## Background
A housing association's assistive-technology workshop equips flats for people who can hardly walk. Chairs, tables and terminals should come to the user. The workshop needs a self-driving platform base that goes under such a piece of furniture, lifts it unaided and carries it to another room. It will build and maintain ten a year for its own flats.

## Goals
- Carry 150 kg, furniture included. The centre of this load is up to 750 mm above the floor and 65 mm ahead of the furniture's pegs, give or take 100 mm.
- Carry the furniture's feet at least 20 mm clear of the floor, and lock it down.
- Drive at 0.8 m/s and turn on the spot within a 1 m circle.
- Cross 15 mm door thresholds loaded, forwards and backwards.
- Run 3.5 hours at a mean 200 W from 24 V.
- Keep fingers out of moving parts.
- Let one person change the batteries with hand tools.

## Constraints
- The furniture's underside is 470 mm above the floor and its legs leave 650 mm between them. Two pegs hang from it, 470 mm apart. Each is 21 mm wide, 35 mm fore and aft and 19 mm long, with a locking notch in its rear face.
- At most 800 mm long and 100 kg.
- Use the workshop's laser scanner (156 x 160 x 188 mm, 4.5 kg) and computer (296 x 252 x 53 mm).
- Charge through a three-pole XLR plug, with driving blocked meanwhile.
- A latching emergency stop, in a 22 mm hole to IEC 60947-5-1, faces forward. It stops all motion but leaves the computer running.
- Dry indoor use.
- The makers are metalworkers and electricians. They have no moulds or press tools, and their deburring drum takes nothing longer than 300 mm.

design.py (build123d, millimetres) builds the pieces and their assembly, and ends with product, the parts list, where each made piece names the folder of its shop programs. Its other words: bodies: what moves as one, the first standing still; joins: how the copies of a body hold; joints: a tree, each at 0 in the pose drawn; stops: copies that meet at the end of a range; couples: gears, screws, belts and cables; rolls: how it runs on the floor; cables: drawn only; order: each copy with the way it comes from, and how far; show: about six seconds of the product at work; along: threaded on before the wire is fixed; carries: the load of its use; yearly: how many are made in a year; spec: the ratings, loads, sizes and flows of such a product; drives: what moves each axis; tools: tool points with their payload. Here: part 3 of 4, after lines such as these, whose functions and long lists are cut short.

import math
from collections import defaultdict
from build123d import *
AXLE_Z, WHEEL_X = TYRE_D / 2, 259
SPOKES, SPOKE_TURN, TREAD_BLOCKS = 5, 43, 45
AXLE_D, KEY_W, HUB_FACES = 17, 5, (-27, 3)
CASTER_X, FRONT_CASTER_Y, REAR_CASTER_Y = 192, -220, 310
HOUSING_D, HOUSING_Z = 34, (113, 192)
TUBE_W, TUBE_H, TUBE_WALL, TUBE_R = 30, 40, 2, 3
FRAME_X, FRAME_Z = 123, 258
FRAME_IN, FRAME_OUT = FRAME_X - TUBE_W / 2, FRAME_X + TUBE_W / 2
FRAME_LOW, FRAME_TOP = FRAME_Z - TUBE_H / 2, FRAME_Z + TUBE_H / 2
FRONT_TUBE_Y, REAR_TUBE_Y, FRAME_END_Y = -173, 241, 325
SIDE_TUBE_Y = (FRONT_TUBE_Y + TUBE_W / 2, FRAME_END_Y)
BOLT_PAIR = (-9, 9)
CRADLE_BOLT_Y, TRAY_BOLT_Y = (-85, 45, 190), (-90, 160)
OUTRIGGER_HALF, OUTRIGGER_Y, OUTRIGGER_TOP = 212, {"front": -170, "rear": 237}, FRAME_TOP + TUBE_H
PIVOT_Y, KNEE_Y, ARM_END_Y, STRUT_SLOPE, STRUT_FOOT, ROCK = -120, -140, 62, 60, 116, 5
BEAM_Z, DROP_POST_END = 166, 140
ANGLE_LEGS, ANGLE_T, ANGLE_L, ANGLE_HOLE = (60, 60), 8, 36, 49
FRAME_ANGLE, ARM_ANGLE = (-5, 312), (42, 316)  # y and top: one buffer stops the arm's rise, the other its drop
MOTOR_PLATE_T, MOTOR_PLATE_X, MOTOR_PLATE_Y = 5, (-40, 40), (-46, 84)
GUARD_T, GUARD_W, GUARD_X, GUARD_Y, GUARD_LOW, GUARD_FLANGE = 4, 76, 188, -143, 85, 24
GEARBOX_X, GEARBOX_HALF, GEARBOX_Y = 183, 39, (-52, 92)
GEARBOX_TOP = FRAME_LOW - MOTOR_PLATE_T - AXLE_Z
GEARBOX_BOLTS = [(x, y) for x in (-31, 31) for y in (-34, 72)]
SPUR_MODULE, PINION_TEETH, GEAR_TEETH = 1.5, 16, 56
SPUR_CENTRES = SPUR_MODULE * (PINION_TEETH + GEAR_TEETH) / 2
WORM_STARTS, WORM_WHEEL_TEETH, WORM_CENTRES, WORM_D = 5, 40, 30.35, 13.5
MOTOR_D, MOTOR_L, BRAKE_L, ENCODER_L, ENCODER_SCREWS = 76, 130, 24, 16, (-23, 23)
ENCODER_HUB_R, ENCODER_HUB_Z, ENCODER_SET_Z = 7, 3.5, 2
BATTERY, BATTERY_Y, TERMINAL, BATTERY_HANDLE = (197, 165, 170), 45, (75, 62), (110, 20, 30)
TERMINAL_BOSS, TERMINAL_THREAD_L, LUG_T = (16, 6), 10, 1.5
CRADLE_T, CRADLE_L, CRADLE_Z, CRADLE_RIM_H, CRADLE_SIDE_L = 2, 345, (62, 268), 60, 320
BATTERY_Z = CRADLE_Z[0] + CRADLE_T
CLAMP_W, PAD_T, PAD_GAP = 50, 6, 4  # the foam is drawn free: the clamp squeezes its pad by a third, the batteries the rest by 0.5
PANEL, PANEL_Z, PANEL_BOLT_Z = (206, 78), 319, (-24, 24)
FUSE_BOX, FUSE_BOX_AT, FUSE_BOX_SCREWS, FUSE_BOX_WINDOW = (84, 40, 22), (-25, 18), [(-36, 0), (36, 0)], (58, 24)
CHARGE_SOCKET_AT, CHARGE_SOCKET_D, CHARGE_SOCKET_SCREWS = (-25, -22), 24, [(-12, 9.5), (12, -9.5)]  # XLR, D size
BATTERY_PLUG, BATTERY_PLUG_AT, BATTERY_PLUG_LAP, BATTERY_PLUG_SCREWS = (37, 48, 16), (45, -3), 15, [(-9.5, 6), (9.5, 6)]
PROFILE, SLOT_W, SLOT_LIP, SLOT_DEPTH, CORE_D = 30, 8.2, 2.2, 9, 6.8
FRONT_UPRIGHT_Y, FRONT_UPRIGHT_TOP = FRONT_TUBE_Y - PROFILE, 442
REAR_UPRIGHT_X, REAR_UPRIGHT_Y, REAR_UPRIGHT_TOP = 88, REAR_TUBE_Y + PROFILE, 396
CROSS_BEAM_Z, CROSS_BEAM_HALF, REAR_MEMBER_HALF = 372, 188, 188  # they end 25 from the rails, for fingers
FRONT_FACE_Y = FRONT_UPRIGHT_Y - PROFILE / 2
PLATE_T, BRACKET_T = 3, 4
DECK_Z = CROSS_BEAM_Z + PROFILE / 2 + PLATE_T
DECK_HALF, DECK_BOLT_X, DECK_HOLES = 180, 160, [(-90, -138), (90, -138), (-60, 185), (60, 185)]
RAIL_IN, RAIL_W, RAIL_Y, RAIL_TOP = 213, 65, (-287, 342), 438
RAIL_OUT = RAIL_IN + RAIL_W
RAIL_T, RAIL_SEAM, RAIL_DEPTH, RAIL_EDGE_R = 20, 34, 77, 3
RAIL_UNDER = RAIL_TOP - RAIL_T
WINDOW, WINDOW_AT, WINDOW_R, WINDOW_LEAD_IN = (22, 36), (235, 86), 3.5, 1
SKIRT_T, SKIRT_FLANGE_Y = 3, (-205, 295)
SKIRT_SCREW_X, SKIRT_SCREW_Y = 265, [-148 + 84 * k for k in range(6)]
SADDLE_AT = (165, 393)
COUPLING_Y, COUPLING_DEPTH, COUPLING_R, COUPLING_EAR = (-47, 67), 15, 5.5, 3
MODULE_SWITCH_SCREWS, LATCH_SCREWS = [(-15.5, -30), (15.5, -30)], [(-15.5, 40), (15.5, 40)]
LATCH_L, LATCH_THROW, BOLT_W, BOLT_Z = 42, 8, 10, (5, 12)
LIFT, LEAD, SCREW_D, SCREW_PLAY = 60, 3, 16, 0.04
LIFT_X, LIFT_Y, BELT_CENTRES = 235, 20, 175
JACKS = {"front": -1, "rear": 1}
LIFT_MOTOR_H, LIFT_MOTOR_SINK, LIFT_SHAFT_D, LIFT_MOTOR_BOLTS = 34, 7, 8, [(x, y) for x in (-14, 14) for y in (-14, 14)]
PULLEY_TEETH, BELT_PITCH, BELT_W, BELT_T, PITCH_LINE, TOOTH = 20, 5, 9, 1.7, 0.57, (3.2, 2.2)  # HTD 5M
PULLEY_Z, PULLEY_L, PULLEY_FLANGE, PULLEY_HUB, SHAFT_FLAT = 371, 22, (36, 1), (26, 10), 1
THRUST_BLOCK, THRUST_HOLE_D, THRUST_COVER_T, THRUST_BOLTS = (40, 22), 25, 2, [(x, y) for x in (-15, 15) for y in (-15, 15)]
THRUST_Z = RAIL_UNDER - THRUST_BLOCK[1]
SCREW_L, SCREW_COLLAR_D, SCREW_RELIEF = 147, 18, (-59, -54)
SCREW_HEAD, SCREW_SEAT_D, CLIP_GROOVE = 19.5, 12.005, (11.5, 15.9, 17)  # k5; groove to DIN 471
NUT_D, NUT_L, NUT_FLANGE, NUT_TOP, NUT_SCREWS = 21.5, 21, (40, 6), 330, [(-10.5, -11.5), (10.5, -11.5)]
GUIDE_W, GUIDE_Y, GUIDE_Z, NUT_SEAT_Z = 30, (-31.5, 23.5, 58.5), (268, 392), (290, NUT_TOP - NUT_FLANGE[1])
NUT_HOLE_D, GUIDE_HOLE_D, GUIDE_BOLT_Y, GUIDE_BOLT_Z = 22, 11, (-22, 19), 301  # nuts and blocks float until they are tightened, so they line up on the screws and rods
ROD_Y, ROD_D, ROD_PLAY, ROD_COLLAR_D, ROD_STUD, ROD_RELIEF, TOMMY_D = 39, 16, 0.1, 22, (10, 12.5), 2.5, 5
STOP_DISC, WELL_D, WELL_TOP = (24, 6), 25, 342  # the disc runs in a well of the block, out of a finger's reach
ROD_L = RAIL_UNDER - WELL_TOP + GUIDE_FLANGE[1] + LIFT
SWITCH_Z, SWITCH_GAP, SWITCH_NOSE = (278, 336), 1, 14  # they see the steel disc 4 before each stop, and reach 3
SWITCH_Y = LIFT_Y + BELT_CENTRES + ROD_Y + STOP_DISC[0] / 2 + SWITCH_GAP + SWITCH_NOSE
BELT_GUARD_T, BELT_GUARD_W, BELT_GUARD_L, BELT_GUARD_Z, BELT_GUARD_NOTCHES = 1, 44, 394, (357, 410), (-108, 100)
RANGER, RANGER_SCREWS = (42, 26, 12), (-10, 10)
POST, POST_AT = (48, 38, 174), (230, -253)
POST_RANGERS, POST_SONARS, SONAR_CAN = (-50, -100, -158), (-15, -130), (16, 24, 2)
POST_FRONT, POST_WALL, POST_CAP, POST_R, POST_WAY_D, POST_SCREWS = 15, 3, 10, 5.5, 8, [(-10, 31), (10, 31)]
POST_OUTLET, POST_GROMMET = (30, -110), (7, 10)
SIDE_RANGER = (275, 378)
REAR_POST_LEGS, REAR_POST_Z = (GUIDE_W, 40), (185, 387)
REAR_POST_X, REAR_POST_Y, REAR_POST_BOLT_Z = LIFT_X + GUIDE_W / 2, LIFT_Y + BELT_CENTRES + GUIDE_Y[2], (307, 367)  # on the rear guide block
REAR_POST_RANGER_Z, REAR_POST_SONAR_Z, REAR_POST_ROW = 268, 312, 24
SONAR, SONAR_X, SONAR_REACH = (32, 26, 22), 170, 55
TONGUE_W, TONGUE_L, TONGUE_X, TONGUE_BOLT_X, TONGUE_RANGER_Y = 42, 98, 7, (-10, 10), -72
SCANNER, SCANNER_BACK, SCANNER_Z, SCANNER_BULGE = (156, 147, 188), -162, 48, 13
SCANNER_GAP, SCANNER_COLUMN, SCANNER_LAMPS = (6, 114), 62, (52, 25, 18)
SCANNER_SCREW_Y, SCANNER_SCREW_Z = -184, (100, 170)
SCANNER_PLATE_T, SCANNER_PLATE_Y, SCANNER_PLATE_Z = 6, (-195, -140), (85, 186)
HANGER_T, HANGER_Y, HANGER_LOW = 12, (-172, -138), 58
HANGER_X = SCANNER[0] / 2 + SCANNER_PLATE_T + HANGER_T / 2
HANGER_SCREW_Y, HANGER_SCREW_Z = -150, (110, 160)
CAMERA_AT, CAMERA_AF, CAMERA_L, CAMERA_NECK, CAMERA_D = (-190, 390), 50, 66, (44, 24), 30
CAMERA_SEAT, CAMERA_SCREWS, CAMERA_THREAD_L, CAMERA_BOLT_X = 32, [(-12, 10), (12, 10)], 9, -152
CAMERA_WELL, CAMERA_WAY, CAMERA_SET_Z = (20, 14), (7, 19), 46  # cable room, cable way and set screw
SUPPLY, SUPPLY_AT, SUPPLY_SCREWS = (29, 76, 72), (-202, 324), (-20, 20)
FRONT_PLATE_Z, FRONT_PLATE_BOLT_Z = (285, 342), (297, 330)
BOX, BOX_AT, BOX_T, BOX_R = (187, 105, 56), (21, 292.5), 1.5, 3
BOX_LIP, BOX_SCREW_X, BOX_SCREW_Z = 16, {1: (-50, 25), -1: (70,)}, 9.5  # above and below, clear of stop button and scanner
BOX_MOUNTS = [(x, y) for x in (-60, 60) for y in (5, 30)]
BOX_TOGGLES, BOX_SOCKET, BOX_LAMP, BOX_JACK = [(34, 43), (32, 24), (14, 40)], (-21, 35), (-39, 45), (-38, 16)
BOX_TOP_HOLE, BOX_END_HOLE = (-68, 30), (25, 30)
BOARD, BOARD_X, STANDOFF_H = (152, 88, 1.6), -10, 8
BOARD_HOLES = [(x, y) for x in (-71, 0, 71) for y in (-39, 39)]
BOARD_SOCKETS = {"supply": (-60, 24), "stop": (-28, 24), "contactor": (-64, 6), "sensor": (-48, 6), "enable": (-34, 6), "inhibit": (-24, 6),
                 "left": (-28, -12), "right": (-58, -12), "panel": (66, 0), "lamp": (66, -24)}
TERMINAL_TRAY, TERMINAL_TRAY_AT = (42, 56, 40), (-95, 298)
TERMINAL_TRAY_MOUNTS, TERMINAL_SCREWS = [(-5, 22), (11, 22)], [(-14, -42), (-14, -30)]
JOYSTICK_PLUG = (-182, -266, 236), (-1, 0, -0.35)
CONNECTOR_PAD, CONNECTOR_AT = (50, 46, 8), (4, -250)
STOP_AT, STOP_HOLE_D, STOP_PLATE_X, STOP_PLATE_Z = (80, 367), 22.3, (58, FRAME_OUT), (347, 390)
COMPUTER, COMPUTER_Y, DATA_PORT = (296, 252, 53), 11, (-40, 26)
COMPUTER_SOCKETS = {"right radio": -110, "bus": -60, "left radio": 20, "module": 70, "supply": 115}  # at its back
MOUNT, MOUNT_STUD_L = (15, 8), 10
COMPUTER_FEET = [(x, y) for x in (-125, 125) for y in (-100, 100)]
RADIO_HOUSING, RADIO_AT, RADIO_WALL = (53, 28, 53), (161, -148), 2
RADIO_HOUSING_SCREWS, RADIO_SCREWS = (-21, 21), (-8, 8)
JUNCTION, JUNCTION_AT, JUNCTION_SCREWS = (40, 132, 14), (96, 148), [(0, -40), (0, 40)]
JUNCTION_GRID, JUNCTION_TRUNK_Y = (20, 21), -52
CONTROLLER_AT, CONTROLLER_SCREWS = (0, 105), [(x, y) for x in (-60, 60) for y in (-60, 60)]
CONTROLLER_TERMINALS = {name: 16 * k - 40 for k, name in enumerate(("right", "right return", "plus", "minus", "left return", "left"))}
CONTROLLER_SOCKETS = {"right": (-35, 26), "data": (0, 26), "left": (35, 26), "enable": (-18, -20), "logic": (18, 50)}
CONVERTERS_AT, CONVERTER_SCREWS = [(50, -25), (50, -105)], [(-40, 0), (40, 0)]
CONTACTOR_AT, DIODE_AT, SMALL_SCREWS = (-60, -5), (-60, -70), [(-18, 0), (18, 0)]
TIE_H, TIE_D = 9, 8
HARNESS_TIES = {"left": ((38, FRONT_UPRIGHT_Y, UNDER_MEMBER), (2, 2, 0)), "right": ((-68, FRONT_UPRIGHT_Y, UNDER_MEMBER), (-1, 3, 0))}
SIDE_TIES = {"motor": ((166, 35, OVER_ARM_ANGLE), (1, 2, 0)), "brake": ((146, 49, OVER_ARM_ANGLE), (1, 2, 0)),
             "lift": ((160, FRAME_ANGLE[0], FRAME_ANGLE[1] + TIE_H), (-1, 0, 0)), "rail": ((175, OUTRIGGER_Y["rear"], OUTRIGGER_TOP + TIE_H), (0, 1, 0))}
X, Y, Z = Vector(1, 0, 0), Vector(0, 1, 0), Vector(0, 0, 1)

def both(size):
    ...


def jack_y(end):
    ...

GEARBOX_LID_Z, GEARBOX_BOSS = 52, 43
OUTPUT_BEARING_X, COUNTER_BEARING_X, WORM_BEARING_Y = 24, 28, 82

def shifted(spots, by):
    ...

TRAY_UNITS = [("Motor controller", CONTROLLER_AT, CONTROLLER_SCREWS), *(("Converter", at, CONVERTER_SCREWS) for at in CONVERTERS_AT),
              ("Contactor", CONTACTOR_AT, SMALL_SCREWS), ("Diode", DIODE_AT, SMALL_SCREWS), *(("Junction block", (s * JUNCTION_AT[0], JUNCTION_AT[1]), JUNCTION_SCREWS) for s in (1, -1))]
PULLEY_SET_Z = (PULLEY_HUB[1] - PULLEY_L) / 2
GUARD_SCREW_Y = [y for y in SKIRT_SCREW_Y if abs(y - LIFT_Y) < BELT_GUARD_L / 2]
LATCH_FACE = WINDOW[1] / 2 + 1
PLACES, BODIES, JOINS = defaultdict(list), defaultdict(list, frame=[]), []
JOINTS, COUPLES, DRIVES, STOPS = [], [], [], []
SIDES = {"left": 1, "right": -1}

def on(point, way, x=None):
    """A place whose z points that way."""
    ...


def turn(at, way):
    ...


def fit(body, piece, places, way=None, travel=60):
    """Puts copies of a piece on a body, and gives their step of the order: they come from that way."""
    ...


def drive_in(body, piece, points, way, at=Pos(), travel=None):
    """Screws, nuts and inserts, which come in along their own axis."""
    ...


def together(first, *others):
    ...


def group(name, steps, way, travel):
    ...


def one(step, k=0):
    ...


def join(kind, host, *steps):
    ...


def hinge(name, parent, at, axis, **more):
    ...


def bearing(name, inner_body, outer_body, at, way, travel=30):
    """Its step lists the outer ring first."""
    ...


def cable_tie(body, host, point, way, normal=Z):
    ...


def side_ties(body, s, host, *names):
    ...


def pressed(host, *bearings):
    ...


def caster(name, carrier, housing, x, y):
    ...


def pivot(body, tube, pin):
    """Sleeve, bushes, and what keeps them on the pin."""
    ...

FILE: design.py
def gearmotor(name, s):
    arm, wheel, counter, motor = (f"{name} {part}" for part in ("arm", "wheel", "countershaft", "motor"))
    at, out, spoke = Pos(s * GEARBOX_X, 0, AXLE_Z), X * s, math.radians(SPOKE_TURN)
    axle = at * on((0, 0, 0), out, (0, math.cos(spoke), math.sin(spoke)))
    lay, shaft = at * on((0, SPUR_CENTRES, 0), out), at * on((0, GEARBOX_Y[1], WORM_CENTRES), Y, X)
    output, countershaft = fit(wheel, "Output shaft", axle), fit(counter, "Countershaft", lay)
    stator, armature = fit(arm, "Motor stator", shaft), fit(motor, "Armature", shaft)
    seats = [("6004", wheel, axle, OUTPUT_BEARING_X), ("6004", wheel, axle * Rot(180, 0, 0), OUTPUT_BEARING_X), ("6000", counter, lay, COUNTER_BEARING_X),
             ("6000", counter, lay * Rot(180, 0, 0), COUNTER_BEARING_X), ("6001", motor, shaft, WORM_BEARING_Y - GEARBOX_Y[1]), ("608", motor, shaft, MOTOR_L - 9)]
    rings = [fit(body, f"Gearmotor {size} {kind} ring", place * Pos(0, 0, z)) for size, inner, place, z in seats for kind, body in (("outer", arm), ("inner", inner))]
    lid = Pos(0, 0, GEARBOX_BOSS - 7)
    unit = together(fit(arm, "Gearbox case", at), fit(arm, "Gearbox lid", at), output, countershaft, stator, armature, *rings, fit(arm, "Brush end", shaft),
                    fit(arm, "Output seal", axle * lid), fit(arm, "Output cap", axle * Rot(180, 0, 0) * lid), fit(arm, "Countershaft cap", [lay * lid, lay * Rot(180, 0, 0) * lid]),
                    fit(arm, "Brake", shaft * on((0, 0, MOTOR_L), Z, out)), fit(motor, "Brake disc", shaft * Pos(0, 0, MOTOR_L + 3.2)))
    tail = shaft * Pos(0, 0, MOTOR_L + BRAKE_L)
    disc = tail * Pos(0, 0, ENCODER_HUB_Z)
    hinge(wheel, arm, (s * WHEEL_X, 0, AXLE_Z), X)
    hinge(counter, arm, lay.position, X)
    hinge(motor, arm, shaft.position, Y)
    COUPLES.append({"follows": counter, "drive": wheel, "ratio": -GEAR_TEETH / PINION_TEETH, "between": [one(countershaft), one(output)], "unit": True})
    COUPLES.append({"follows": motor, "drive": counter, "ratio": WORM_WHEEL_TEETH / WORM_STARTS, "between": [one(armature), one(countershaft)], "unit": True})
    # With 150 kg on, the 100 mm casters take a 15 mm threshold only forward and with a run-up of 0.5 m/s.
    DRIVES.append({"joint": wheel, "by": [one(stator), one(armature)], "rated": 13, "peak": 35, "speed": 350, "brake": True})  # 0.64 N m x 28 x 75%
    steps = [unit, together(fit(arm, "Encoder", tail, Y, 20), fit(motor, "Encoder disc", disc)), drive_in(arm, "Button screw M3x8", [(x, 0, 3) for x in ENCODER_SCREWS], Z, tail),
             drive_in(motor, "Set screw M3x3", [(0, ENCODER_HUB_R, ENCODER_SET_Z)], Y, disc)]
    bolts = drive_in(arm, "Cap screw M6x16", [(x, y, GEARBOX_TOP + MOTOR_PLATE_T) for x, y in GEARBOX_BOLTS], Z, at)
    hub = axle * Pos(0, 0, WHEEL_X - GEARBOX_X)
    wheel_steps = [together(fit(wheel, "Rim", hub, out, 60), fit(wheel, "Tyre", hub)), drive_in(wheel, "Washer M12", [(0, 0, HUB_FACES[1])], Z, hub, 25),
                   drive_in(wheel, "Wheel nut", [(0, 0, HUB_FACES[1] + 2.5)], Z, hub)]
    return [*group(f"{name} gearmotor", steps, -Z, 40), bolts], wheel_steps


def buffer_angle(body, wall_x, out, y, top):
    """An angle welded to a tube's wall, and the buffer that hangs under it."""
    at = on((wall_x, y, top), Z, out)
    return fit(body, "Buffer angle", at, out, 30), [fit(body, "Arm buffer", at * Pos(ANGLE_HOLE, 0, -ANGLE_T), -Z, 10), drive_in(body, "Button screw M6x14", [(ANGLE_HOLE, 0, 0)], Z, at)]


def side_arm(name, s, pin, side_tube, frame_buffer):
    arm, out = f"{name} arm", X * s
    hinge(arm, "frame", (s * CASTER_X, PIVOT_Y, FRAME_Z), X, range=[-ROCK, ROCK])
    tube = fit(arm, "Arm tube", Pos(s * CASTER_X, PIVOT_Y, FRAME_Z))
    strut = fit(arm, "Arm strut", Pos(s * CASTER_X, KNEE_Y, FRAME_Z) * Rot(STRUT_SLOPE, 0, 0), -Y, 30)
    housing = fit(arm, "Caster housing", Pos(s * CASTER_X, FRONT_CASTER_Y, HOUSING_Z[0]), -Y, 30)
    guard = fit(arm, "Guard", Pos(s * GUARD_X, GUARD_Y, GUARD_LOW), -Z, 30)
    plate = fit(arm, "Motor plate", Pos(s * GEARBOX_X, 0, FRAME_LOW - MOTOR_PLATE_T / 2), -Z, 30)
    angle, buffer = buffer_angle(arm, s * (CASTER_X - TUBE_W / 2), -out, *ARM_ANGLE)
    sleeve, bushes, keepers = pivot(arm, tube, pin)
    join("weld", tube, strut, plate, angle)
    join("weld", strut, housing, guard)
    STOPS.extend([{"joint": arm, "at": -ROCK, "between": [one(buffer[0]), one(side_tube)]}, {"joint": arm, "at": ROCK, "between": [one(tube), one(frame_buffer)]}])
    drive, wheel = gearmotor(name, s)
    steps = [tube, sleeve, strut, housing, guard, plate, angle, *bushes, *plugs(tube, [on((s * CASTER_X, ARM_END_Y, FRAME_Z), Y, X)], arm),
             *caster(f"{name} front", arm, housing, s * CASTER_X, FRONT_CASTER_Y), *drive, *buffer, *side_ties(arm, s, angle, "motor", "brake")]
    return [*group(f"{name} arm", steps, out, 130), *keepers], wheel


def rear_axle(pin):
    hinge("rear beam", "frame", (0, REAR_CASTER_Y, BEAM_Z), Y, range=[-ROCK, ROCK])
    beam = fit("rear beam", "Rear beam", Pos(0, REAR_CASTER_Y, BEAM_Z))
    sleeve, bushes, keepers = pivot("rear beam", beam, pin)
    housings, casters, buffers = [], [], []
    for name, s in SIDES.items():
        housings.append(fit("rear beam", "Caster housing", Pos(s * CASTER_X, REAR_CASTER_Y, HOUSING_Z[0]), X * s, 30))
        casters += caster(f"{name} rear", "rear beam", housings[-1], s * CASTER_X, REAR_CASTER_Y)
        buffers.append(fit("frame", "Beam buffer", Pos(s * FRAME_X, REAR_CASTER_Y, FRAME_LOW), -Z, 15))
        STOPS.append({"joint": "rear beam", "at": -s * ROCK, "between": [one(beam), one(buffers[-1])]})
    join("weld", beam, *housings)
    return [*buffers, *group("rear beam", [beam, sleeve, *housings, *bushes, *casters], Y, 90), *keepers]


def rivet_nuts(tube, d, points, way):
    nuts = drive_in("frame", f"Rivet nut M{d}", points, way, travel=2 * d + 2)
    join("crimp", tube, nuts)
    return nuts


def plugs(tube, places, body="frame"):
    steps = [fit(body, "Tube plug", at, turn(at, Z), 12) for at in places]
    join("press", tube, *steps)
    return steps


def lower_frame():
    """MIG welded in a fixture, then powder coated."""
    front, rear = fit("frame", "Front tube", Pos(0, FRONT_TUBE_Y, FRAME_Z)), fit("frame", "Rear tube", Pos(0, REAR_TUBE_Y, FRAME_Z), Z, 50)
    post = fit("frame", "Drop post", Pos(0, REAR_TUBE_Y, BEAM_Z), -Z, 30)
    pins = {name: on((s * FRAME_OUT, PIVOT_Y, FRAME_Z), X * s) for name, s in SIDES.items()} | {"rear": on((0, REAR_TUBE_Y + TUBE_W / 2, BEAM_Z), Y)}
    rear_pin = fit("frame", "Pivot pin", pins["rear"], Y, 35)
    outriggers = {end: fit("frame", "Outrigger", Pos(0, y, OUTRIGGER_TOP - TUBE_H / 2), Z, 30) for end, y in OUTRIGGER_Y.items()}
    join("weld", front, outriggers["front"])
    join("weld", rear, outriggers["rear"])
    tubes, buffers, fittings, inserts = {}, {}, [], []
    for name, s in SIDES.items():
        tube = tubes[name] = fit("frame", f"{name.title()} side tube", Pos(s * FRAME_X, 0, FRAME_Z), Y, 30)
        angle, (buffers[name], buffer_screw) = buffer_angle("frame", s * FRAME_OUT, X * s, *FRAME_ANGLE)
        fittings += [fit("frame", "Pivot pin", pins[name], X * s, 35), angle]
        join("weld", tube, front, rear, outriggers["rear"], *fittings[-2:])
        for end, outrigger in outriggers.items():
            fittings.append(fit("frame", f"{end.title()} end plate", on((s * OUTRIGGER_HALF, jack_y(end), GUIDE_BOLT_Z), X * s, Y), X * s, 30))
            join("weld", outrigger, fittings[-1])
        inserts += [buffers[name], buffer_screw, *side_ties("frame", s, angle, "lift"), *side_ties("frame", s, outriggers["rear"], "rail")]
        inserts += [rivet_nuts(tube, 6, [(s * FRAME_IN, y, FRAME_Z) for y in CRADLE_BOLT_Y], -X * s), rivet_nuts(tube, 6, [(s * FRAME_X, y, FRAME_TOP) for y in TRAY_BOLT_Y], Z),
                    rivet_nuts(tube, 6, [(s * FRAME_X, REAR_CASTER_Y, FRAME_LOW)], -Z), *plugs(tube, [on((s * FRAME_X, FRAME_END_Y, FRAME_Z), Y, X)])]
    join("weld", post, rear, rear_pin)
    inserts += plugs(post, [on((0, REAR_TUBE_Y, DROP_POST_END), -Z, Y)])
    inserts += [rivet_nuts(front, 8, bolt_pairs(FRAME_X, FRONT_TUBE_Y - TUBE_W / 2), -Y), rivet_nuts(front, 6, bolt_pairs(HANGER_X, SIDE_TUBE_Y[0]), Y),
                rivet_nuts(rear, 8, bolt_pairs(REAR_UPRIGHT_X, REAR_TUBE_Y + TUBE_W / 2), Y), *plugs(front, [on((s * FRAME_OUT, FRONT_TUBE_Y, FRAME_Z), X * s, Y) for s in (1, -1)])]
    return [front, *tubes.values(), rear, post, rear_pin, *outriggers.values(), *fittings, *inserts], pins, tubes, buffers


def bolt_pairs(x, y):
    return [(s * x, y, FRAME_Z + z) for s in (1, -1) for z in BOLT_PAIR]


def scanner():
    at, half = Pos(0, SCANNER_BACK, SCANNER_Z), SCANNER[0] / 2
    steps = [together(fit("frame", "Scanner", at), fit("frame", "Scanner window", at * Pos(0, -SCANNER_COLUMN - 14, 0)), fit("frame", "Scanner lamps", at))]
    clamps = []
    for s in (1, -1):
        steps += [fit("frame", "Scanner plate", on((s * (half + SCANNER_PLATE_T / 2), SCANNER_SCREW_Y, SCANNER_SCREW_Z[0]), X, Y), X * s, 20),
                  drive_in("frame", "Cap screw M6x16", [(s * (half + SCANNER_PLATE_T), SCANNER_SCREW_Y, z) for z in SCANNER_SCREW_Z], X * s)]
        clamps.append(drive_in("frame", "Button screw M6x20", [(s * (HANGER_X + HANGER_T / 2), HANGER_SCREW_Y, z) for z in HANGER_SCREW_Z], X * s))
    return [fit("frame", "Scanner hanger", [on((s * HANGER_X, SIDE_TUBE_Y[0], FRAME_LOW), X, Y) for s in (1, -1)], Y, 30),
            drive_in("frame", "Cap screw M6x30", bolt_pairs(HANGER_X, HANGER_Y[1]), Y), *group("scanner", steps, -Y, 80), *clamps]


def grommets(host, piece, points, way, at=Pos(), body="frame"):
    step = drive_in(body, piece, points, way, at, 10)
    join("snap", host, step)
    return step


def battery_pole(s, k, way):
    return on((s * TERMINAL[0], BATTERY_Y + k * (BATTERY[1] / 2 + TERMINAL[1]), BATTERY_Z + BATTERY[2] + TERMINAL_BOSS[1]), Z, way)


BATTERY_POLES = {"plus": ("Battery fuse", battery_pole(-1, -1, Y)), "minus": ("Cable lug", battery_pole(-1, 1, X)),
                 "front link": ("Cable lug", battery_pole(1, -1, Y)), "rear link": ("Cable lug", battery_pole(1, 1, -Y))}


def power():
    """The cradle goes in early. Batteries and tray drop into the finished robot, and come out the same way once the battery plug is pulled and the deck is off."""
    cradle, top = fit("frame", "Cradle", Pos(0, BATTERY_Y, CRADLE_Z[0])), BATTERY_Z + BATTERY[2]
    inside = FRAME_IN - CRADLE_T
    sides = [fit("frame", "Cradle side", on((s * (inside + CRADLE_T / 2), BATTERY_Y, CRADLE_Z[0]), X, Y), X * s, 10) for s in (1, -1)]
    packing = [fit("frame", "Battery packing", on((s * inside, BATTERY_Y, BATTERY_Z + 115), -X * s, Y), -X * s, 20) for s in (1, -1)]
    clamp, pad = fit("frame", "Battery clamp", Pos(0, BATTERY_Y, top + PAD_GAP)), fit("frame", "Battery pad", Pos(0, BATTERY_Y, top + PAD_GAP - PAD_T), -Z, 10)
    packing += [fit("frame", "Battery pad", on((0, BATTERY_Y + k * (CRADLE_L / 2 - CRADLE_T), BATTERY_Z + 30), -Y * k, X), -Y * k, 20) for k in (1, -1)]
    join("weld", cradle, *sides)
    for host, foam in zip((*sides, cradle, cradle), packing):
        join("glue", host, foam)
    join("glue", clamp, pad)
    early = [*group("cradle", [cradle, *sides], Z, 230), *(drive_in("frame", "Button screw M6x12", [(s * inside, y, FRAME_Z) for y in CRADLE_BOLT_Y if y != BATTERY_Y], -X * s) for s in (1, -1)), *packing]
    steps = [*(fit("frame", "Battery", on((0, BATTERY_Y - k * BATTERY[1] / 2, BATTERY_Z), Z, X * k), Z, 400) for k in (1, -1)), *group("battery clamp", [clamp, pad], Z, 230),
             *(drive_in("frame", "Button screw M6x12", [(s * (inside - CRADLE_T), BATTERY_Y, FRAME_Z)], -X * s) for s in (1, -1))]
    for piece, at in BATTERY_POLES.values():
        steps += [fit("frame", piece, at, Z, 20), drive_in("frame", "Button screw M6x10", [(0, 0, LUG_T)], Z, at)]
    units = [fit("frame", "Tray", Pos(0, 0, FRAME_TOP))]
    for piece, at, spots in TRAY_UNITS:
        units += [fit("frame", piece, Pos(*at, FRAME_TOP + PLATE_T), Z, 20), drive_in("frame", "Button screw M4x8", [(x, y, FRAME_TOP) for x, y in shifted(spots, at)], -Z)]
    return early, [*steps, *group("tray", units, Z, 190), drive_in("frame", "Button screw M6x12", [(x, y, FRAME_TOP + PLATE_T) for x in (-FRAME_X, FRAME_X) for y in TRAY_BOLT_Y], Z)]


def slot_nuts(d, points, face, along, travel):
    return fit("frame", f"Slot nut M{d}", [on(p, face, along) for p in points], along, travel)


def beam(piece, at, y, outward, deck_bolts, outer_bolts):
    """With its slot nuts: for the deck on top, for the uprights on the outer face."""
    far = 2 * CROSS_BEAM_HALF + 20
    return [fit("frame", piece, at), slot_nuts(6, [(x, y, DECK_Z - PLATE_T) for x in deck_bolts], Z, X, far),
            slot_nuts(8, [(x, y + outward * PROFILE / 2, CROSS_BEAM_Z) for x in outer_bolts], Y * outward, X, far)]


def upper_frame():
    back, member_z, steps = REAR_UPRIGHT_Y + PROFILE / 2, FRONT_UPRIGHT_TOP - PROFILE / 2, []
    for name, s in SIDES.items():
        upright = [fit("frame", "Front upright", on((s * FRAME_X, FRONT_UPRIGHT_Y, FRAME_LOW), Z, X)), slot_nuts(6, [(s * FRAME_X, FRONT_FACE_Y, z) for z in FRONT_PLATE_BOLT_Z], -Y, Z, 160)]
        rear = [fit("frame", "Rear upright", Pos(s * REAR_UPRIGHT_X, REAR_UPRIGHT_Y, FRAME_LOW)), slot_nuts(6, [(s * REAR_UPRIGHT_X, back, PANEL_Z + z) for z in PANEL_BOLT_Z], Y, Z, 130)]
        stub = beam("Front beam", on((0, FRONT_TUBE_Y, CROSS_BEAM_Z), X * s, Y), FRONT_TUBE_Y, -1, [s * DECK_BOLT_X], [s * FRAME_X] + [CAMERA_BOLT_X] * (s < 0))
        steps += [*group(f"{name} upright", upright, -Y, 30), *group(f"{name} rear upright", rear, Y, 30), *group(f"{name} front beam", stub, Z, 100)]
    cross = beam("Cross beam", on((0, REAR_TUBE_Y, CROSS_BEAM_Z), X, Y), REAR_TUBE_Y, 1, both(2 * DECK_BOLT_X), both(2 * REAR_UPRIGHT_X))
    steps += [drive_in("frame", "Button screw M8x45", bolt_pairs(FRAME_X, FRONT_FACE_Y), -Y), drive_in("frame", "Button screw M8x45", bolt_pairs(REAR_UPRIGHT_X, back), Y),
              *group("cross beam", cross, Z, 60)]
    for x, y, way in ((-FRAME_X, FRONT_FACE_Y, -Y), (REAR_UPRIGHT_X, back, Y), (-REAR_UPRIGHT_X, back, Y)):
        steps += [drive_in("frame", "Washer M8", [(x, y, CROSS_BEAM_Z)], way), drive_in("frame", "Button screw M8x40", [Vector(x, y, CROSS_BEAM_Z) + way * 1.6], way)]
    stop = on((STOP_AT[0], FRONT_FACE_Y, STOP_AT[1]), -Y, X)
    button = stop * Pos(0, 0, PLATE_T)
    steps += [*group("stop button", [fit("frame", "Stop plate", stop), together(fit("frame", "Stop collar", button, -Y, 20), fit("frame", "Stop cap", button)),
                                     fit("frame", "Stop contacts", stop, Y, 20)], -Y, 40),
              drive_in("frame", "Button screw M8x40", [(FRAME_X, FRONT_FACE_Y - PLATE_T, CROSS_BEAM_Z)], -Y)]
    front = [fit("frame", "Front member", on((0, FRONT_UPRIGHT_Y, member_z), X, Y)),
             slot_nuts(6, [(TONGUE_X + x, FRONT_UPRIGHT_Y, FRONT_UPRIGHT_TOP) for x in TONGUE_BOLT_X], Z, X, 130)]
    rear = [fit("frame", "Rear member", on((0, REAR_UPRIGHT_Y, REAR_UPRIGHT_TOP + PROFILE / 2), X, Z)),
            slot_nuts(8, [(s * SONAR_X, REAR_UPRIGHT_Y, REAR_UPRIGHT_TOP + PROFILE) for s in (1, -1)], Z, X, 400)]
    front += [cable_tie("frame", one(front[0]), *tie, -Z) for tie in HARNESS_TIES.values()]
    return [*steps, *group("front member", front, Z, 40), *(drive_in("frame", "Button screw M8x45", [(s * FRAME_OUT, FRONT_UPRIGHT_Y, member_z)], X * s) for s in (1, -1)),
            *group("rear member", rear, Z, 40), drive_in("frame", "Button screw M8x45", [(s * REAR_UPRIGHT_X, REAR_UPRIGHT_Y, REAR_UPRIGHT_TOP + PROFILE) for s in (1, -1)], Z)]


PANEL_PLACE = on((0, REAR_UPRIGHT_Y + PROFILE / 2, PANEL_Z), Y, -X)


def service_panel():
    """Fuses, battery plug and charging socket are reached from behind, with nothing taken off."""
    at, face = PANEL_PLACE, PANEL_PLACE * Pos(0, 0, PLATE_T)
    plug = face * Pos(BATTERY_PLUG_AT)
    steps = [fit("frame", "Service panel", at), fit("frame", "Fuse box", face * Pos(FUSE_BOX_AT), Y, 20), drive_in("frame", "Button screw M4x8", shifted(FUSE_BOX_SCREWS, FUSE_BOX_AT), -Z, at),
             together(fit("frame", "Battery socket", plug, Y, 20), fit("frame", "Battery plug", plug)), drive_in("frame", "Button screw M3x8", shifted(BATTERY_PLUG_SCREWS, BATTERY_PLUG_AT), -Z, at),
             fit("frame", "Charge socket", at * Pos(CHARGE_SOCKET_AT), -Y, 20), drive_in("frame", "Button screw M3x8", shifted(CHARGE_SOCKET_SCREWS, CHARGE_SOCKET_AT), Z, face)]
    return [*group("service panel", steps, Y, 60), drive_in("frame", "Button screw M6x10", [(x, z) for x in both(2 * REAR_UPRIGHT_X) for z in PANEL_BOLT_Z], Z, face)]


def sensor(body, piece, at, wall):
    """A ranger or sonar, screwed on from behind its wall."""
    return [fit(body, piece, at, turn(at, Z), 20), drive_in(body, "Button screw M3x8", [(x, 0, -wall) for x in RANGER_SCREWS], -Z, at)]


def small_sensors():
    tongue = Pos(TONGUE_X, FRONT_UPRIGHT_Y, FRONT_UPRIGHT_TOP)
    steps = [*group("tongue", [fit("frame", "Tongue", tongue), *sensor("frame", "Front ranger", tongue * on((0, TONGUE_RANGER_Y, 0), -Z, X), BRACKET_T)], Z, 30),
             drive_in("frame", "Button screw M6x12", [(x, 0, BRACKET_T) for x in TONGUE_BOLT_X], Z, tongue)]
    for name, s in SIDES.items():
        plate = Pos(s * SONAR_X, REAR_UPRIGHT_Y, REAR_UPRIGHT_TOP + PROFILE + BRACKET_T)
        steps += [*group(f"{name} sonar", [fit("frame", "Sonar plate", plate), *sensor("frame", "Sonar", plate * Pos(0, SONAR_REACH, 0), BRACKET_T)], Y, 60),
                  drive_in("frame", "Button screw M8x12", [(0, 0, 0)], Z, plate)]
    bracket = on((CAMERA_AT[0], FRONT_TUBE_Y - PROFILE / 2, CAMERA_AT[1]), -Y, X)
    front, supply = bracket * Pos(0, 0, BRACKET_T), Vector(SUPPLY_AT) - Vector(CAMERA_AT)
    camera = [fit("frame", "Camera bracket", bracket), fit("frame", "Camera housing", front, -Y, 20), drive_in("frame", "Button screw M4x10", CAMERA_SCREWS, -Z, bracket),
              together(fit("frame", "Camera", front * Pos(0, 0, CAMERA_SEAT), -Y, 40), fit("frame", "Camera lens", front * Pos(0, 0, CAMERA_L + 2))),
              drive_in("frame", "Set screw M5x10", [(0, 0.05 - CAMERA_D / 2 - 10, CAMERA_SET_Z)], -Y, front), fit("frame", "Camera supply", front * Pos(supply), -Y, 90),
              drive_in("frame", "Button screw M4x10", [(supply.X, supply.Y + y) for y in SUPPLY_SCREWS], -Z, bracket)]
    return [*steps, *group("camera", camera, -Y, 60), drive_in("frame", "Button screw M8x12", [(CAMERA_BOLT_X, FRONT_TUBE_Y - PROFILE / 2 - BRACKET_T, CROSS_BEAM_Z)], -Y)]

def front_box():
    plate = on((0, FRONT_FACE_Y, BOX_AT[1]), -Y, X)
    at, (w, h, d), lip = plate * Pos(BOX_AT[0], 0, PLATE_T), BOX, BOX[1] / 2 - BOX_T
    base, cover = fit("frame", "Box base", at), fit("frame", "Box cover", at)
    board_holes = shifted(BOARD_HOLES, (BOARD_X, 0))
    inserts = [*(drive_in("frame", "Clinch nut M3", [(x, k * (lip - BOX_T), BOX_SCREW_Z) for x in BOX_SCREW_X[k]], -Y * k, at, 4) for k in (1, -1)),
               drive_in("frame", "Clinch nut M4", [(x, y, BOX_T) for x, y in BOX_MOUNTS], Z, at), fit("frame", "Standoff", [at * Pos(p) for p in board_holes], Y, 10)]
    join("press", base, *inserts)
    toggles = fit("frame", "Toggle switch", [at * on((w / 2 - BOX_T, y, z), X, Z) for y, z in BOX_TOGGLES], -X, 20)
    jacks = drive_in("frame", "Jack", [(w / 2, *BOX_SOCKET), (w / 2, *BOX_JACK)], X, at)
    jack_nuts = drive_in("frame", "Thin nut M8x1", [(w / 2 - BOX_T, *BOX_SOCKET), (w / 2 - BOX_T, *BOX_JACK)], -X, at, 13)
    lamp = fit("frame", "Lamp", at * on((w / 2 - BOX_T - 1, *BOX_LAMP), X), -X, 12)
    plug = fit("frame", "Yellow plug", at * on((w / 2 + 2, *BOX_JACK), X), X, 12)
    join("glue", base, lamp)
    JOINS.append([one(plug), one(jacks, 1), "press"])  # plugged in and held by the jack's spring contact
    top = Pos(*CONNECTOR_AT, BOX_AT[1] + h / 2)
    pad = fit("frame", "Connector pad", top, Z, 10)
    connector = together(fit("frame", "Connector carrier", top * Pos(0, 0, CONNECTOR_PAD[2]), Z, 10), fit("frame", "Connector block", top * Pos(0, 0, CONNECTOR_PAD[2] + 1.6)))
    JOINS.extend([[one(pad), one(cover), "glue"], [one(connector), one(pad), "glue"], [*connector["put"], "solder"]])
    box = [base, *inserts, toggles, drive_in("frame", "Thin nut M6x0.75", [(w / 2, y, z) for y, z in BOX_TOGGLES], X, at, 20), jacks, jack_nuts, lamp, grommets(base, "Box grommet", [(-w / 2, *BOX_END_HOLE)], -X, at)]
    board = [fit("frame", "Control board", at * Pos(BOARD_X, 0, STANDOFF_H), -Y, 60), drive_in("frame", "Button screw M3x6", [(x, y, STANDOFF_H + BOARD[2]) for x, y in board_holes], Z, at),
             *group("box cover", [cover, grommets(cover, "Box grommet", [(BOX_TOP_HOLE[0], h / 2, BOX_TOP_HOLE[1] + 4)], Y, at), pad, connector], -Y, 70),
             *(drive_in("frame", "Button screw M3x6", [(x, k * h / 2, BOX_SCREW_Z) for x in xs], Y * k, at) for k, xs in BOX_SCREW_X.items())]
    side = Pos(TERMINAL_TRAY_AT[0], FRONT_FACE_Y - PLATE_T, TERMINAL_TRAY_AT[1])
    tray, nuts = fit("frame", "Terminal tray", side), drive_in("frame", "Clinch nut M4", [(x, -PLATE_T, z) for x, z in TERMINAL_TRAY_MOUNTS], -Y, side, 4)
    join("press", tray, nuts)
    terminals = [tray, nuts, fit("frame", "Terminal strip", side * Pos(0, 0, PLATE_T), Z, 45), fit("frame", "Main switch", side, -Z, 20),
                 drive_in("frame", "Button screw M3x10", [(x, y, PLATE_T + 2.5) for x, y in TERMINAL_SCREWS], Z, side)]
    mounts = shifted(BOX_MOUNTS, (BOX_AT[0], 0)) + shifted(TERMINAL_TRAY_MOUNTS, (TERMINAL_TRAY_AT[0], TERMINAL_TRAY_AT[1] - BOX_AT[1]))
    steps = [fit("frame", "Front plate", plate), *group("box", box, -Y, 20), *group("terminals", terminals, -X, 60), drive_in("frame", "Button screw M4x8", mounts, -Z, plate)]
    return [*group("front", steps, -Y, 120), drive_in("frame", "Button screw M6x10", [(x, FRONT_FACE_Y - PLATE_T, z) for x in (-FRAME_X, FRAME_X) for z in FRONT_PLATE_BOLT_Z], -Y), *board, plug,
            fit("frame", "Joystick plug", on(*JOYSTICK_PLUG), -Y, 40)]  # hangs on its lead


def deck():
    plate, under, feet = fit("frame", "Deck", Pos(0, 0, DECK_Z)), DECK_Z - PLATE_T, shifted(COMPUTER_FEET, (0, COMPUTER_Y))
    computer, radios = Pos(0, COMPUTER_Y, DECK_Z + MOUNT[1]), [Pos(s * RADIO_AT[0], RADIO_AT[1], DECK_Z) for s in (1, -1)]
    case = [together(fit("frame", "Computer", computer), fit("frame", "Computer cover", computer)), fit("frame", "Computer mount", [Pos(x, y, DECK_Z) for x, y in feet], -Z, 14)]
    plug = fit("frame", "Data plug", computer * on((DATA_PORT[0], -2 - COMPUTER[1] / 2, DATA_PORT[1]), -Y, X), -Y, 10)
    JOINS.append([one(plug), one(case[0]), "press"])  # plugged in
    steps = [plate, grommets(plate, "Grommet", [(x, y, DECK_Z) for x, y in DECK_HOLES], Z), *group("computer", case, Z, 20), drive_in("frame", "Lock nut M4", [(x, y, under) for x, y in feet], -Z),
             fit("frame", "Radio", radios, Z, 20), fit("frame", "Radio housing", radios, Z, 60)]
    for at in radios:
        steps += [drive_in("frame", "Button screw M3x8", [(x, 0, -PLATE_T) for x in RADIO_SCREWS], -Z, at),
                  drive_in("frame", "Tapping screw", [(x, 0, -PLATE_T) for x in RADIO_HOUSING_SCREWS], -Z, at)]
    return [*group("deck", steps, Z, 100), drive_in("frame", "Button screw M6x10", [(x, y, DECK_Z) for x in (-DECK_BOLT_X, DECK_BOLT_X) for y in (FRONT_TUBE_Y, REAR_TUBE_Y)], Z), plug]


def sensor_post(body):
    at = Pos(*POST_AT, RAIL_UNDER)
    post, cans = fit(body, "Sensor post", at, -Z, 20), fit(body, "Sonar can", [at * on((0, sum(SONAR_CAN[1:]), z), -Y) for z in POST_SONARS], -Y, 30)
    join("glue", post, cans)
    return [post, drive_in(body, "Cap screw M5x20", [(x, y, -POST_CAP) for x, y in POST_SCREWS], -Z, at), cans, grommets(post, "Post grommet", [(POST[0] / 2, *POST_OUTLET)], X, at, body),
            *(step for z in POST_RANGERS for step in sensor(body, "Ranger", at * on((0, RANGER[2], z), -Y, X), POST_FRONT - RANGER[2]))]


def coupling(name, s, body):
    latch, at = f"{name} latch", Pos(s * WINDOW_AT[0], WINDOW_AT[1], RAIL_UNDER)
    unit = together(fit(body, "Latch", at, -Z, 25), fit(latch, "Latch bolt", at))
    JOINTS.append({"name": latch, "type": "slide", "on": body, "moves": latch, "at": list(at.position + (0, LATCH_FACE + 10, sum(BOLT_Z) / 2)), "axis": [0, 1, 0], "range": [0, LATCH_THROW]})
    STOPS.extend({"joint": latch, "at": end, "between": unit["put"]} for end in (0, LATCH_THROW))
    DRIVES.append({"joint": latch, "by": unit["put"], "rated": 5, "peak": 8, "speed": 100})
    return [unit, fit(body, "Module switch", at, -Z, 25), drive_in(body, "Button screw M4x12", [(x, y, -COUPLING_EAR) for x, y in LATCH_SCREWS + MODULE_SWITCH_SCREWS], -Z, at)]


def jack(name, s, end):
    """One screw and one rod under the rail, and the block on the frame in which they run. Gives its steps by stage."""
    body, spindle, k = f"{name} lift", f"{name} {end} lift screw", JACKS[end]
    at = on((s * LIFT_X, jack_y(end), 0), Z, X * k)
    shoulder, pulley_at, rod_end = at * Pos(0, 0, THRUST_Z), at * on((0, 0, PULLEY_Z), Z * -k, X), RAIL_UNDER - ROD_L
    hinge(spindle, body, shoulder.position, Z)
    screw, thrust = fit(spindle, "Lift screw", shoulder), bearing("Thrust bearing", spindle, body, shoulder, Z)
    clip, housing = fit(spindle, "Circlip", shoulder * Pos(0, 0, CLIP_GROOVE[2]), Z, 6), fit(body, "Thrust block", shoulder, Z, 30)
    join("snap", screw, clip)  # with the cover, it holds the rail down
    pressed(housing, thrust)
    JOINS.append([one(thrust, 1), one(screw), "press"])
    rod_step, pulley = fit(body, "Guide rod", at * Pos(0, ROD_Y, RAIL_UNDER), -Z, 20), fit(spindle, "Screw pulley", pulley_at, -Z, 140)
    hung = [rod_step, *group(f"{name} {end} spindle", [screw, thrust, clip, housing, fit(body, "Thrust cover", shoulder * Pos(0, 0, -THRUST_COVER_T), -Z, SCREW_L + 5)], -Z, 20),
            drive_in(body, "Cap screw M5x35", [(x, y, -THRUST_COVER_T) for x, y in THRUST_BOLTS], -Z, shoulder),
            pulley, drive_in(spindle, "Set screw M4x6", [(SCREW_D / 2 - SHAFT_FLAT + 6, 0, PULLEY_SET_Z)], X, pulley_at)]
    nut = {**fit("frame", "Lift nut", at * Pos(0, 0, NUT_TOP), -Z, NUT_TOP - THRUST_Z + SCREW_L + LEAD), "lead": LEAD, "at": list(at.position)}
    guide = fit("frame", "Guide block", at * Pos(0, 0, GUIDE_BOLT_Z))
    low, high = fit("frame", "Guide bush", at * on((0, ROD_Y, WELL_TOP), Z), -Z, 95), fit("frame", "Guide bush", at * on((0, ROD_Y, GUIDE_Z[1]), -Z), Z, 22)
    join("press", guide, low, high)
    disc = drive_in(body, "Stop disc", [(0, ROD_Y, rod_end)], -Z, at)
    guided = [nut, *group(f"{name} {end} guide", [guide, low, high, *(rear_post(name, s) if end == "rear" else [])], -Z, 150), drive_in("frame", "Cap screw M4x40", [(x, y, NUT_SEAT_Z[0]) for x, y in NUT_SCREWS], -Z, at),
              disc, drive_in(body, "Button screw M8x20", [(0, ROD_Y, rod_end - STOP_DISC[1])], -Z, at, 32)]
    bolts = [Vector(s * (LIFT_X + GUIDE_W / 2), jack_y(end) + k * y, GUIDE_BOLT_Z) for y in GUIDE_BOLT_Y]
    bolted = [drive_in("frame", "Washer M8", bolts, X * s), drive_in("frame", "Cap screw M8x40", [p + X * s * 1.6 for p in bolts], X * s)]
    STOPS.extend([{"joint": body, "at": 0, "between": [one(rod_step), one(high)]}, {"joint": body, "at": LIFT, "between": [one(disc), one(low)]}])
    return {"hung": hung, "guided": guided, "bolted": bolted, "spindle": spindle, "screw": one(screw), "nut": one(nut), "pulley": one(pulley)}


def rear_post(name, s):
    """Screwed to the rear guide block before that goes on its rod."""
    post, back = [fit("frame", f"{name.title()} rear post", Pos(s * REAR_POST_X, REAR_POST_Y, REAR_POST_Z[1]))], REAR_POST_Y + BRACKET_T
    for piece, z in (("Ranger", REAR_POST_RANGER_Z), ("Sonar", REAR_POST_SONAR_Z)):
        post += sensor("frame", piece, on((s * REAR_POST_X, REAR_POST_Y + REAR_POST_ROW, z), X * s, -Z * s), BRACKET_T)
    return [*group(f"{name} rear post", post, Y, 20), drive_in("frame", "Button screw M6x10", [(s * LIFT_X, back, z) for z in REAR_POST_BOLT_Z], Y)]


def limit_switches(s):
    """Their lock nuts bear on the rear post."""
    return [drive_in("frame", "Limit switch", [(s * LIFT_X, SWITCH_Y, z) for z in SWITCH_Z], Y, travel=40),
            drive_in("frame", "Thin nut M8x1", [(s * LIFT_X, REAR_POST_Y + BRACKET_T, z) for z in SWITCH_Z], Y, travel=40)]


def lift(name, s):
    """Built aside on its rail, then offered to the outriggers from the side."""
    body, shaft, out, seam = f"{name} lift", f"{name} lift motor", X * s, RAIL_TOP - RAIL_SEAM
    at, pulley_at = Pos(s * LIFT_X, LIFT_Y, RAIL_UNDER), Pos(s * LIFT_X, LIFT_Y, PULLEY_Z)
    JOINTS.append({"name": body, "type": "slide", "on": "frame", "moves": body, "at": [s * LIFT_X, LIFT_Y, (WELL_TOP + GUIDE_Z[1]) / 2], "axis": [0, 0, 1], "range": [0, LIFT]})
    hinge(shaft, body, at.position, Z)
    bar, motor = fit(body, f"{name.title()} rail", Pos(s * RAIL_IN, 0, RAIL_TOP)), together(fit(body, "Lift motor", at, -Z, 20), fit(shaft, "Lift motor shaft", at))
    front, rear = (jack(name, s, end) for end in JACKS)
    pulley = fit(shaft, "Motor pulley", pulley_at, -Z, 25)
    belts = [{**fit(body, "Belt", pulley_at * Pos(0, k * BELT_CENTRES / 2, -k * (BELT_W + 1) / 2)), "in_place": "wound"} for k in JACKS.values()]
    COUPLES.extend([{"follows": front["spindle"], "drive": body, "ratio": 360 / LEAD, "between": [front["screw"], front["nut"]]},
                    {"follows": shaft, "drive": front["spindle"], "between": [one(pulley), front["pulley"]], "belt": one(belts[0])},
                    {"follows": rear["spindle"], "drive": shaft, "between": [rear["pulley"], one(pulley)], "belt": one(belts[1])}])
    # 2 N m at 120 rpm, 95% in the belts, 33% in the screws. The payload and the rail ask 850 N, wherever the load lies between the screws.
    DRIVES.append({"joint": body, "by": motor["put"], "rated": 1250, "peak": 2000, "speed": 6})
    steps = [bar, *coupling(name, s, body), motor, drive_in(body, "Cap screw M4x35", [(x, y, LIFT_MOTOR_SINK - LIFT_MOTOR_H) for x, y in LIFT_MOTOR_BOLTS], -Z, at),
             pulley, drive_in(shaft, "Set screw M4x8", [(LIFT_SHAFT_D / 2 - SHAFT_FLAT + 8, 0, 0)], X, pulley_at, 14), *front["hung"], *rear["hung"], *belts,
             fit(body, f"{name.title()} skirt", Pos(s * RAIL_IN, 0, seam), -Z, 20), *sensor(body, "Ranger", on((s * RAIL_OUT, *SIDE_RANGER), out, Z), SKIRT_T),
             fit(body, f"{name.title()} belt guard", Pos(s * LIFT_X, LIFT_Y, BELT_GUARD_Z[0]), -Z, 170),
             drive_in(body, "Button screw M4x12", [(s * SKIRT_SCREW_X, y, seam - SKIRT_T - BELT_GUARD_T * (y in GUARD_SCREW_Y)) for y in SKIRT_SCREW_Y], -Z)]
    if s > 0:
        steps += [*sensor_post(body), fit(body, "Cable saddle", on((RAIL_OUT - SKIRT_T, *SADDLE_AT), -X, Y), -Z, 45), drive_in(body, "Button screw M3x6", [(RAIL_OUT, *SADDLE_AT)], X)]
    return [*group(f"{name} lift", [*steps, *front["guided"], *rear["guided"]], out, 80), *front["bolted"], *rear["bolted"], *limit_switches(s)]


def order():
    frame, pins, tubes, buffers = lower_frame()
    arms, wheels = zip(*(side_arm(name, s, pins[name], tubes[name], buffers[name]) for name, s in SIDES.items()))
    lifts = [lift(name, s) for name, s in SIDES.items()]
    cradle, batteries = power()
    stages = [frame, scanner(), cradle, *arms, rear_axle(pins["rear"]), upper_frame(), service_panel(), small_sensors(), front_box(), *lifts, *wheels, batteries, deck()]
    return [step for stage in stages for step in stage]


ORDER = order()

# ---------------------------------------------------------------- cables


def cable(d, colour, *route):
    """A cable through these stops: points, and terminals or ties, which are a point and a direction. A body's name holds for the stops after it."""
    body, stops = "frame", []
    for item in route:
        if isinstance(item, str):
            body = item
        else:
            stops.append((body, *map(Vector, item)) if len(item) == 2 else (body, Vector(item), None))
    legs = [(b[1] - a[1]).normalized() for a, b in zip(stops, stops[1:])]
    runs = [legs[0], *(a + b for a, b in zip(legs, legs[1:])), legs[-1]]
    ways = [run if way is None else way * way.dot(run) for (_, _, way), run in zip(stops, runs)]
    return {"d": d, "finish": f"{colour} plastic", "through": [[body, list(p), list(way.normalized())] for (body, p, _), way in zip(stops, ways)]}


def on_tray(at, x, y, z, way=Z):
    return (at[0] + x, at[1] + y, FRAME_TOP + PLATE_T + z), way


def controller_terminal(name):
    return on_tray(CONTROLLER_AT, CONTROLLER_TERMINALS[name], -74, 22)


def controller_socket(name):
    return on_tray(CONTROLLER_AT, *CONTROLLER_SOCKETS[name], 34)


def converter_terminal(k, y):
    return on_tray(CONVERTERS_AT[k], -57, y, 10, X)


def trunk_socket(s):
    return on_tray((s * JUNCTION_AT[0], JUNCTION_AT[1]), 0, JUNCTION_TRUNK_Y, JUNCTION[2] + 6)


def junction_socket(column, row, s=1):
    return on_tray((s * JUNCTION_AT[0], JUNCTION_AT[1]), column * JUNCTION_GRID[0] / 2, (row - 1.5) * JUNCTION_GRID[1], JUNCTION[2] + 6)


def battery_lead(name, x, z):
    at = BATTERY_POLES[name][1]
    return (at * Pos(x, 0, z)).position, turn(at, X)


def on_panel(at, x, y, z, way):
    return (PANEL_PLACE * Pos(at[0] + x, at[1] + y, z)).position, way


def fused(column, row):
    """A lead's terminal in the back of the fuse box."""
    return on_panel(FUSE_BOX_AT, 14 * (1.5 - column), 12 * (row - 0.5), PLATE_T, Y)


def battery_plug(x, end):
    """The plug's lower end, or the socket's upper one."""
    w, h, d = BATTERY_PLUG
    return on_panel(BATTERY_PLUG_AT, x * w / 4, h / 2 if end > 0 else BATTERY_PLUG_LAP - 1.5 * h, PLATE_T + d / 2, Z)


def in_box(x, y, z):
    return BOX_AT[0] + x, FRONT_FACE_Y - PLATE_T - z, BOX_AT[1] + y


def board_socket(name, shift=0):
    x, y = BOARD_SOCKETS[name]
    return in_box(BOARD_X + x, y + shift, STANDOFF_H + BOARD[2]), Y


def strip_terminal(k, way=Z):
    """On top of the k-th terminal from the front, or in one of its sides."""
    return Vector(TERMINAL_TRAY_AT[0], FRONT_FACE_Y - PLATE_T - 30 + 7 * (k - 2.5), TERMINAL_TRAY_AT[1] + PLATE_T + 14) + way * (12 if way == Z else 8), way


def computer_socket(name):
    return (COMPUTER_SOCKETS[name], COMPUTER_Y + COMPUTER[1] / 2 + 6, DECK_Z + MOUNT[1] + 28), Y


def computer_port(x, z, proud=0):
    return (x, COMPUTER_Y - COMPUTER[1] / 2 - 2 - proud, DECK_Z + MOUNT[1] + z), Y


def post_socket(z, x=0):
    return (POST_AT[0] + x, POST_AT[1] + (sum(SONAR_CAN[1:]) if z in POST_SONARS else RANGER[2]), RAIL_UNDER + z), Y


def tie(name, rise=0):
    point, way = SIDE_TIES[name]
    return Vector(point) + Z * rise, way


def side_cables(name, s):
    """What runs to one side's motor, lift and sensors. A lead that crosses a joint has its slack in a loop, but for the loop at the rail's tail."""
    arm, rail_body, end = f"{name} arm", f"{name} lift", GEARBOX_Y[1] + MOTOR_L
    brushes, ranger_x = AXLE_Z + WORM_CENTRES + MOTOR_D / 2 + 8, RAIL_OUT + RANGER[2] / 2

    def sided(item):
        if isinstance(item, str):
            return item
        return tuple(map(sided, item)) if isinstance(item, tuple) and len(item) == 2 else (s * Vector(item).X, *tuple(item)[1:])

    def run(d, colour, *route):
        """The route is given for the left side."""
        return cable(d, colour, *map(sided, route))

    def post_edge(size, z):
        return (REAR_POST_X + size[2] / 2, REAR_POST_Y + REAR_POST_ROW - size[1] / 2, z), Y

    low, high = (((LIFT_X, SWITCH_Y + 26, z), Y) for z in SWITCH_Z)
    return [
        run(8, "black", controller_terminal("left"), (50, 23, 336), (100, -7, 362), (141, -2, 343), arm, tie("motor"),
            (179, 80, 321), (175, 153, 301), (180, 194, 276), ((GEARBOX_X - 3, end - 13, brushes), Z)),  # motor
        run(4, "white", junction_socket(1, 0), (105, 103, 329), (98, 51, 345), (108, 27, 342), (124, 24, 337), arm,
            tie("brake", 2), (162, 91, 317), (187, 189, 269), ((GEARBOX_X + 7, end - 19, brushes), Z)),  # brake
        run(4, "grey", controller_socket("left"), (40, 115, 341), (66, 50, 336), (98, 19, 335), (120, 19, 332), arm, tie("brake", -2),
            (158, 97, 305), (163, 206, 249), (180, 247, 237), ((GEARBOX_X, end + BRAKE_L + 8, AXLE_Z + WORM_CENTRES + 26), Z)),  # encoder
        run(5, "red", rail_body, ((LIFT_X, LIFT_Y - 110, RAIL_UNDER - LIFT_MOTOR_H / 2), Y), (229, -104, 401), (213, -110, 398), (191, -101, 382), "frame", (192, -96, 317),
            (199, -67, 297), (196, -32, 312), (179, -11, 320), tie("lift"), (120, 9, 324), (90, 59, 335), (86, 103, 326), junction_socket(-1, 0)),  # lift motor and its encoder
        run(3, "black", rail_body, ((LIFT_X - 4, WINDOW_AT[1] - LATCH_FACE - 4, RAIL_UNDER - COUPLING_EAR), Z), (229, 69, 403), (214, 99, 398),
            (202, 109, 381), "frame", (207, 106, 295), (191, 122, 282), (159, 138, 312), (129, 139, 325), junction_socket(1, 1)),  # module switch
        run(3, "blue", rail_body, ((LIFT_X, WINDOW_AT[1] + LATCH_FACE + 6, RAIL_UNDER - COUPLING_EAR), Z), (231, 109, 405), (207, 100, 397),
            (195, 97, 379), "frame", (205, 115, 297), (196, 142, 286), (160, 163, 322), (122, 161, 328), junction_socket(1, 2)),  # latch
        run(3, "white", rail_body, ((ranger_x, SIDE_RANGER[0] + RANGER[1] / 2, SIDE_RANGER[1] + 10), Y), (285, 304, 383), (285, 319, 365), (277, 326, 342), "frame",
            (245, 323, 317), (202, 302, 316), (180, 268, 325), tie("rail", 2), (160, 204, 334), (120, 183, 327), junction_socket(1, 3)),  # rail's sensors
        run(3, "black", low, (225, 307, 284), (198, 306, 303), (178, 267, 322), tie("rail", -2), (160, 209, 329), (119, 200, 324), junction_socket(1, 4)),  # limit switches
        run(3, "black", high, (223, 305, 337), (189, 298, 341), (144, 239, 345), (98, 206, 328), junction_socket(-1, 4)),
        run(3, "grey", ((REAR_POST_X + 8, REAR_POST_Y + REAR_POST_ROW + 8, REAR_POST_SONAR_Z + SONAR[0] / 2), Z), (252, 295, 349),
            (230, 305, 358), (188, 293, 353), (136, 227, 349), (96, 187, 329), junction_socket(-1, 3)),  # rear post's sonar
        run(3, "black", post_edge(RANGER, REAR_POST_RANGER_Z + 8), (257, 249, 283), (260, 249, 297), post_edge(SONAR, REAR_POST_SONAR_Z - 8)),  # and its ranger, on the same bus
        run(3, "white", ((SONAR_X - SONAR[0] / 2, REAR_UPRIGHT_Y + SONAR_REACH, REAR_UPRIGHT_TOP + PROFILE + BRACKET_T + SONAR[2] / 2), X),
            (130, 323, 431), (114, 304, 386), (116, 264, 352), (96, 183, 340), junction_socket(-1, 2)),  # rear sonar
    ]


def post_lead(k):
    """The sensor post's outlet, the saddle on the skirt, and the ranger at the rail's tail."""
    outlet = (POST_AT[0] + POST[0] / 2 - POST_WALL / 2, POST_AT[1] + POST_OUTLET[0], RAIL_UNDER + POST_OUTLET[1] + 1.6 * k), X
    saddle = (RAIL_OUT - SKIRT_T - TIE_H, SADDLE_AT[0], SADDLE_AT[1] + 1.6 * k), Y
    return outlet, saddle, ((RAIL_OUT + RANGER[2] / 2, SIDE_RANGER[0] - 4 * k, SIDE_RANGER[1] - RANGER[0] / 2), Z)


# Supply rails
#   24 V, 60 A: two batteries in series -> fuse on the plus pole -> battery plug -> fuse box's bus -> contactor -> motor controller -> both drive motors (25 A peak each); back by the negative bus.
#     The diode across the contactor takes the braking current back to the batteries when it opens.
#   24 V, 15 A fuse: terminal strip -> main switch -> terminal strip -> 10 A to the control board, 2 A to the camera's supply, and back to the fuse box's switched bus.
#   24 V switched, 11 A at most: scanner (3 A fuse), both converters (5 A each), motor controller's logic (2 A). Each of these leads has its own return core.
#   24 V, 10 A fuse: charging socket -> batteries. Its third pin goes to the control board, and holds the contactor and the motor controller off.
#   24 V behind the stop button, 8 A, on the control board: contactor coil (0.2 A) and precharge, both brakes and latches (0.3 A each), both lift bridges (3.2 A peak each).
#   19 V, 5 A: first converter -> computer -> radios by USB.  12 V: second converter -> terminal strip -> 1 A fuse on the control board -> rangers, sonars, lift encoders and joystick (0.4 A).
#   5 V, 0.1 A: motor controller -> drive encoders.
# Each side's harness joins the control board to that side's junction block: brake, lift motor and its encoder, latch, limit and module switches, and the sensor bus.
# The stop button drops the contactor and the motor controller's enable, lets the brakes close and cuts the lifts and latches; the computer runs on. The board's watchdog drops the same coils.
# A lead of several cores is drawn as one cable, and its plug is left out

PANEL_LEADS = [(BOX_SOCKET, 11.5), *((at, 15) for at in BOX_TOGGLES[::-1])]
UPPER_LEAD, LOWER_LEAD = post_lead(1), post_lead(-1)
CONNECTOR_Z = BOX_AT[1] + BOX[1] / 2 + CONNECTOR_PAD[2] + 10
CABLES = [
    # batteries, under the tray to their plug
    cable(7, "red", battery_lead("plus", 52, 4), (-77, 45, 250), (-90, 150, 252), (-84, 203, 241), (-72, 235, 228), (-58, 277, 228), battery_plug(1, -1)),
    cable(7, "black", battery_lead("minus", 24, 3), (-28, 202, 241), (-26, 239, 231), (-37, 280, 231), battery_plug(-1, -1)),
    cable(7, "red", battery_lead("front link", 24, 3), (75, 45, 248), battery_lead("rear link", 24, 3)),
    cable(7, "red", battery_plug(1, 1), (-42, 298, 379), (-4, 300, 399), (29, 300, 385), on_panel(FUSE_BOX_AT, -14, FUSE_BOX[1] / 2, PLATE_T + 11, Z)),
    cable(7, "black", battery_plug(-1, 1), (-28, 298, 369), (-7, 299, 383), (14, 300, 377), on_panel(FUSE_BOX_AT, 2, FUSE_BOX[1] / 2, PLATE_T + 11, Z)),
    # from the fuse box
    cable(7, "red", fused(0, 1), (-8, 227, 348), (-51, 148, 362), (-69, 46, 342), on_tray(CONTACTOR_AT, -10, 3, 50, Y)),
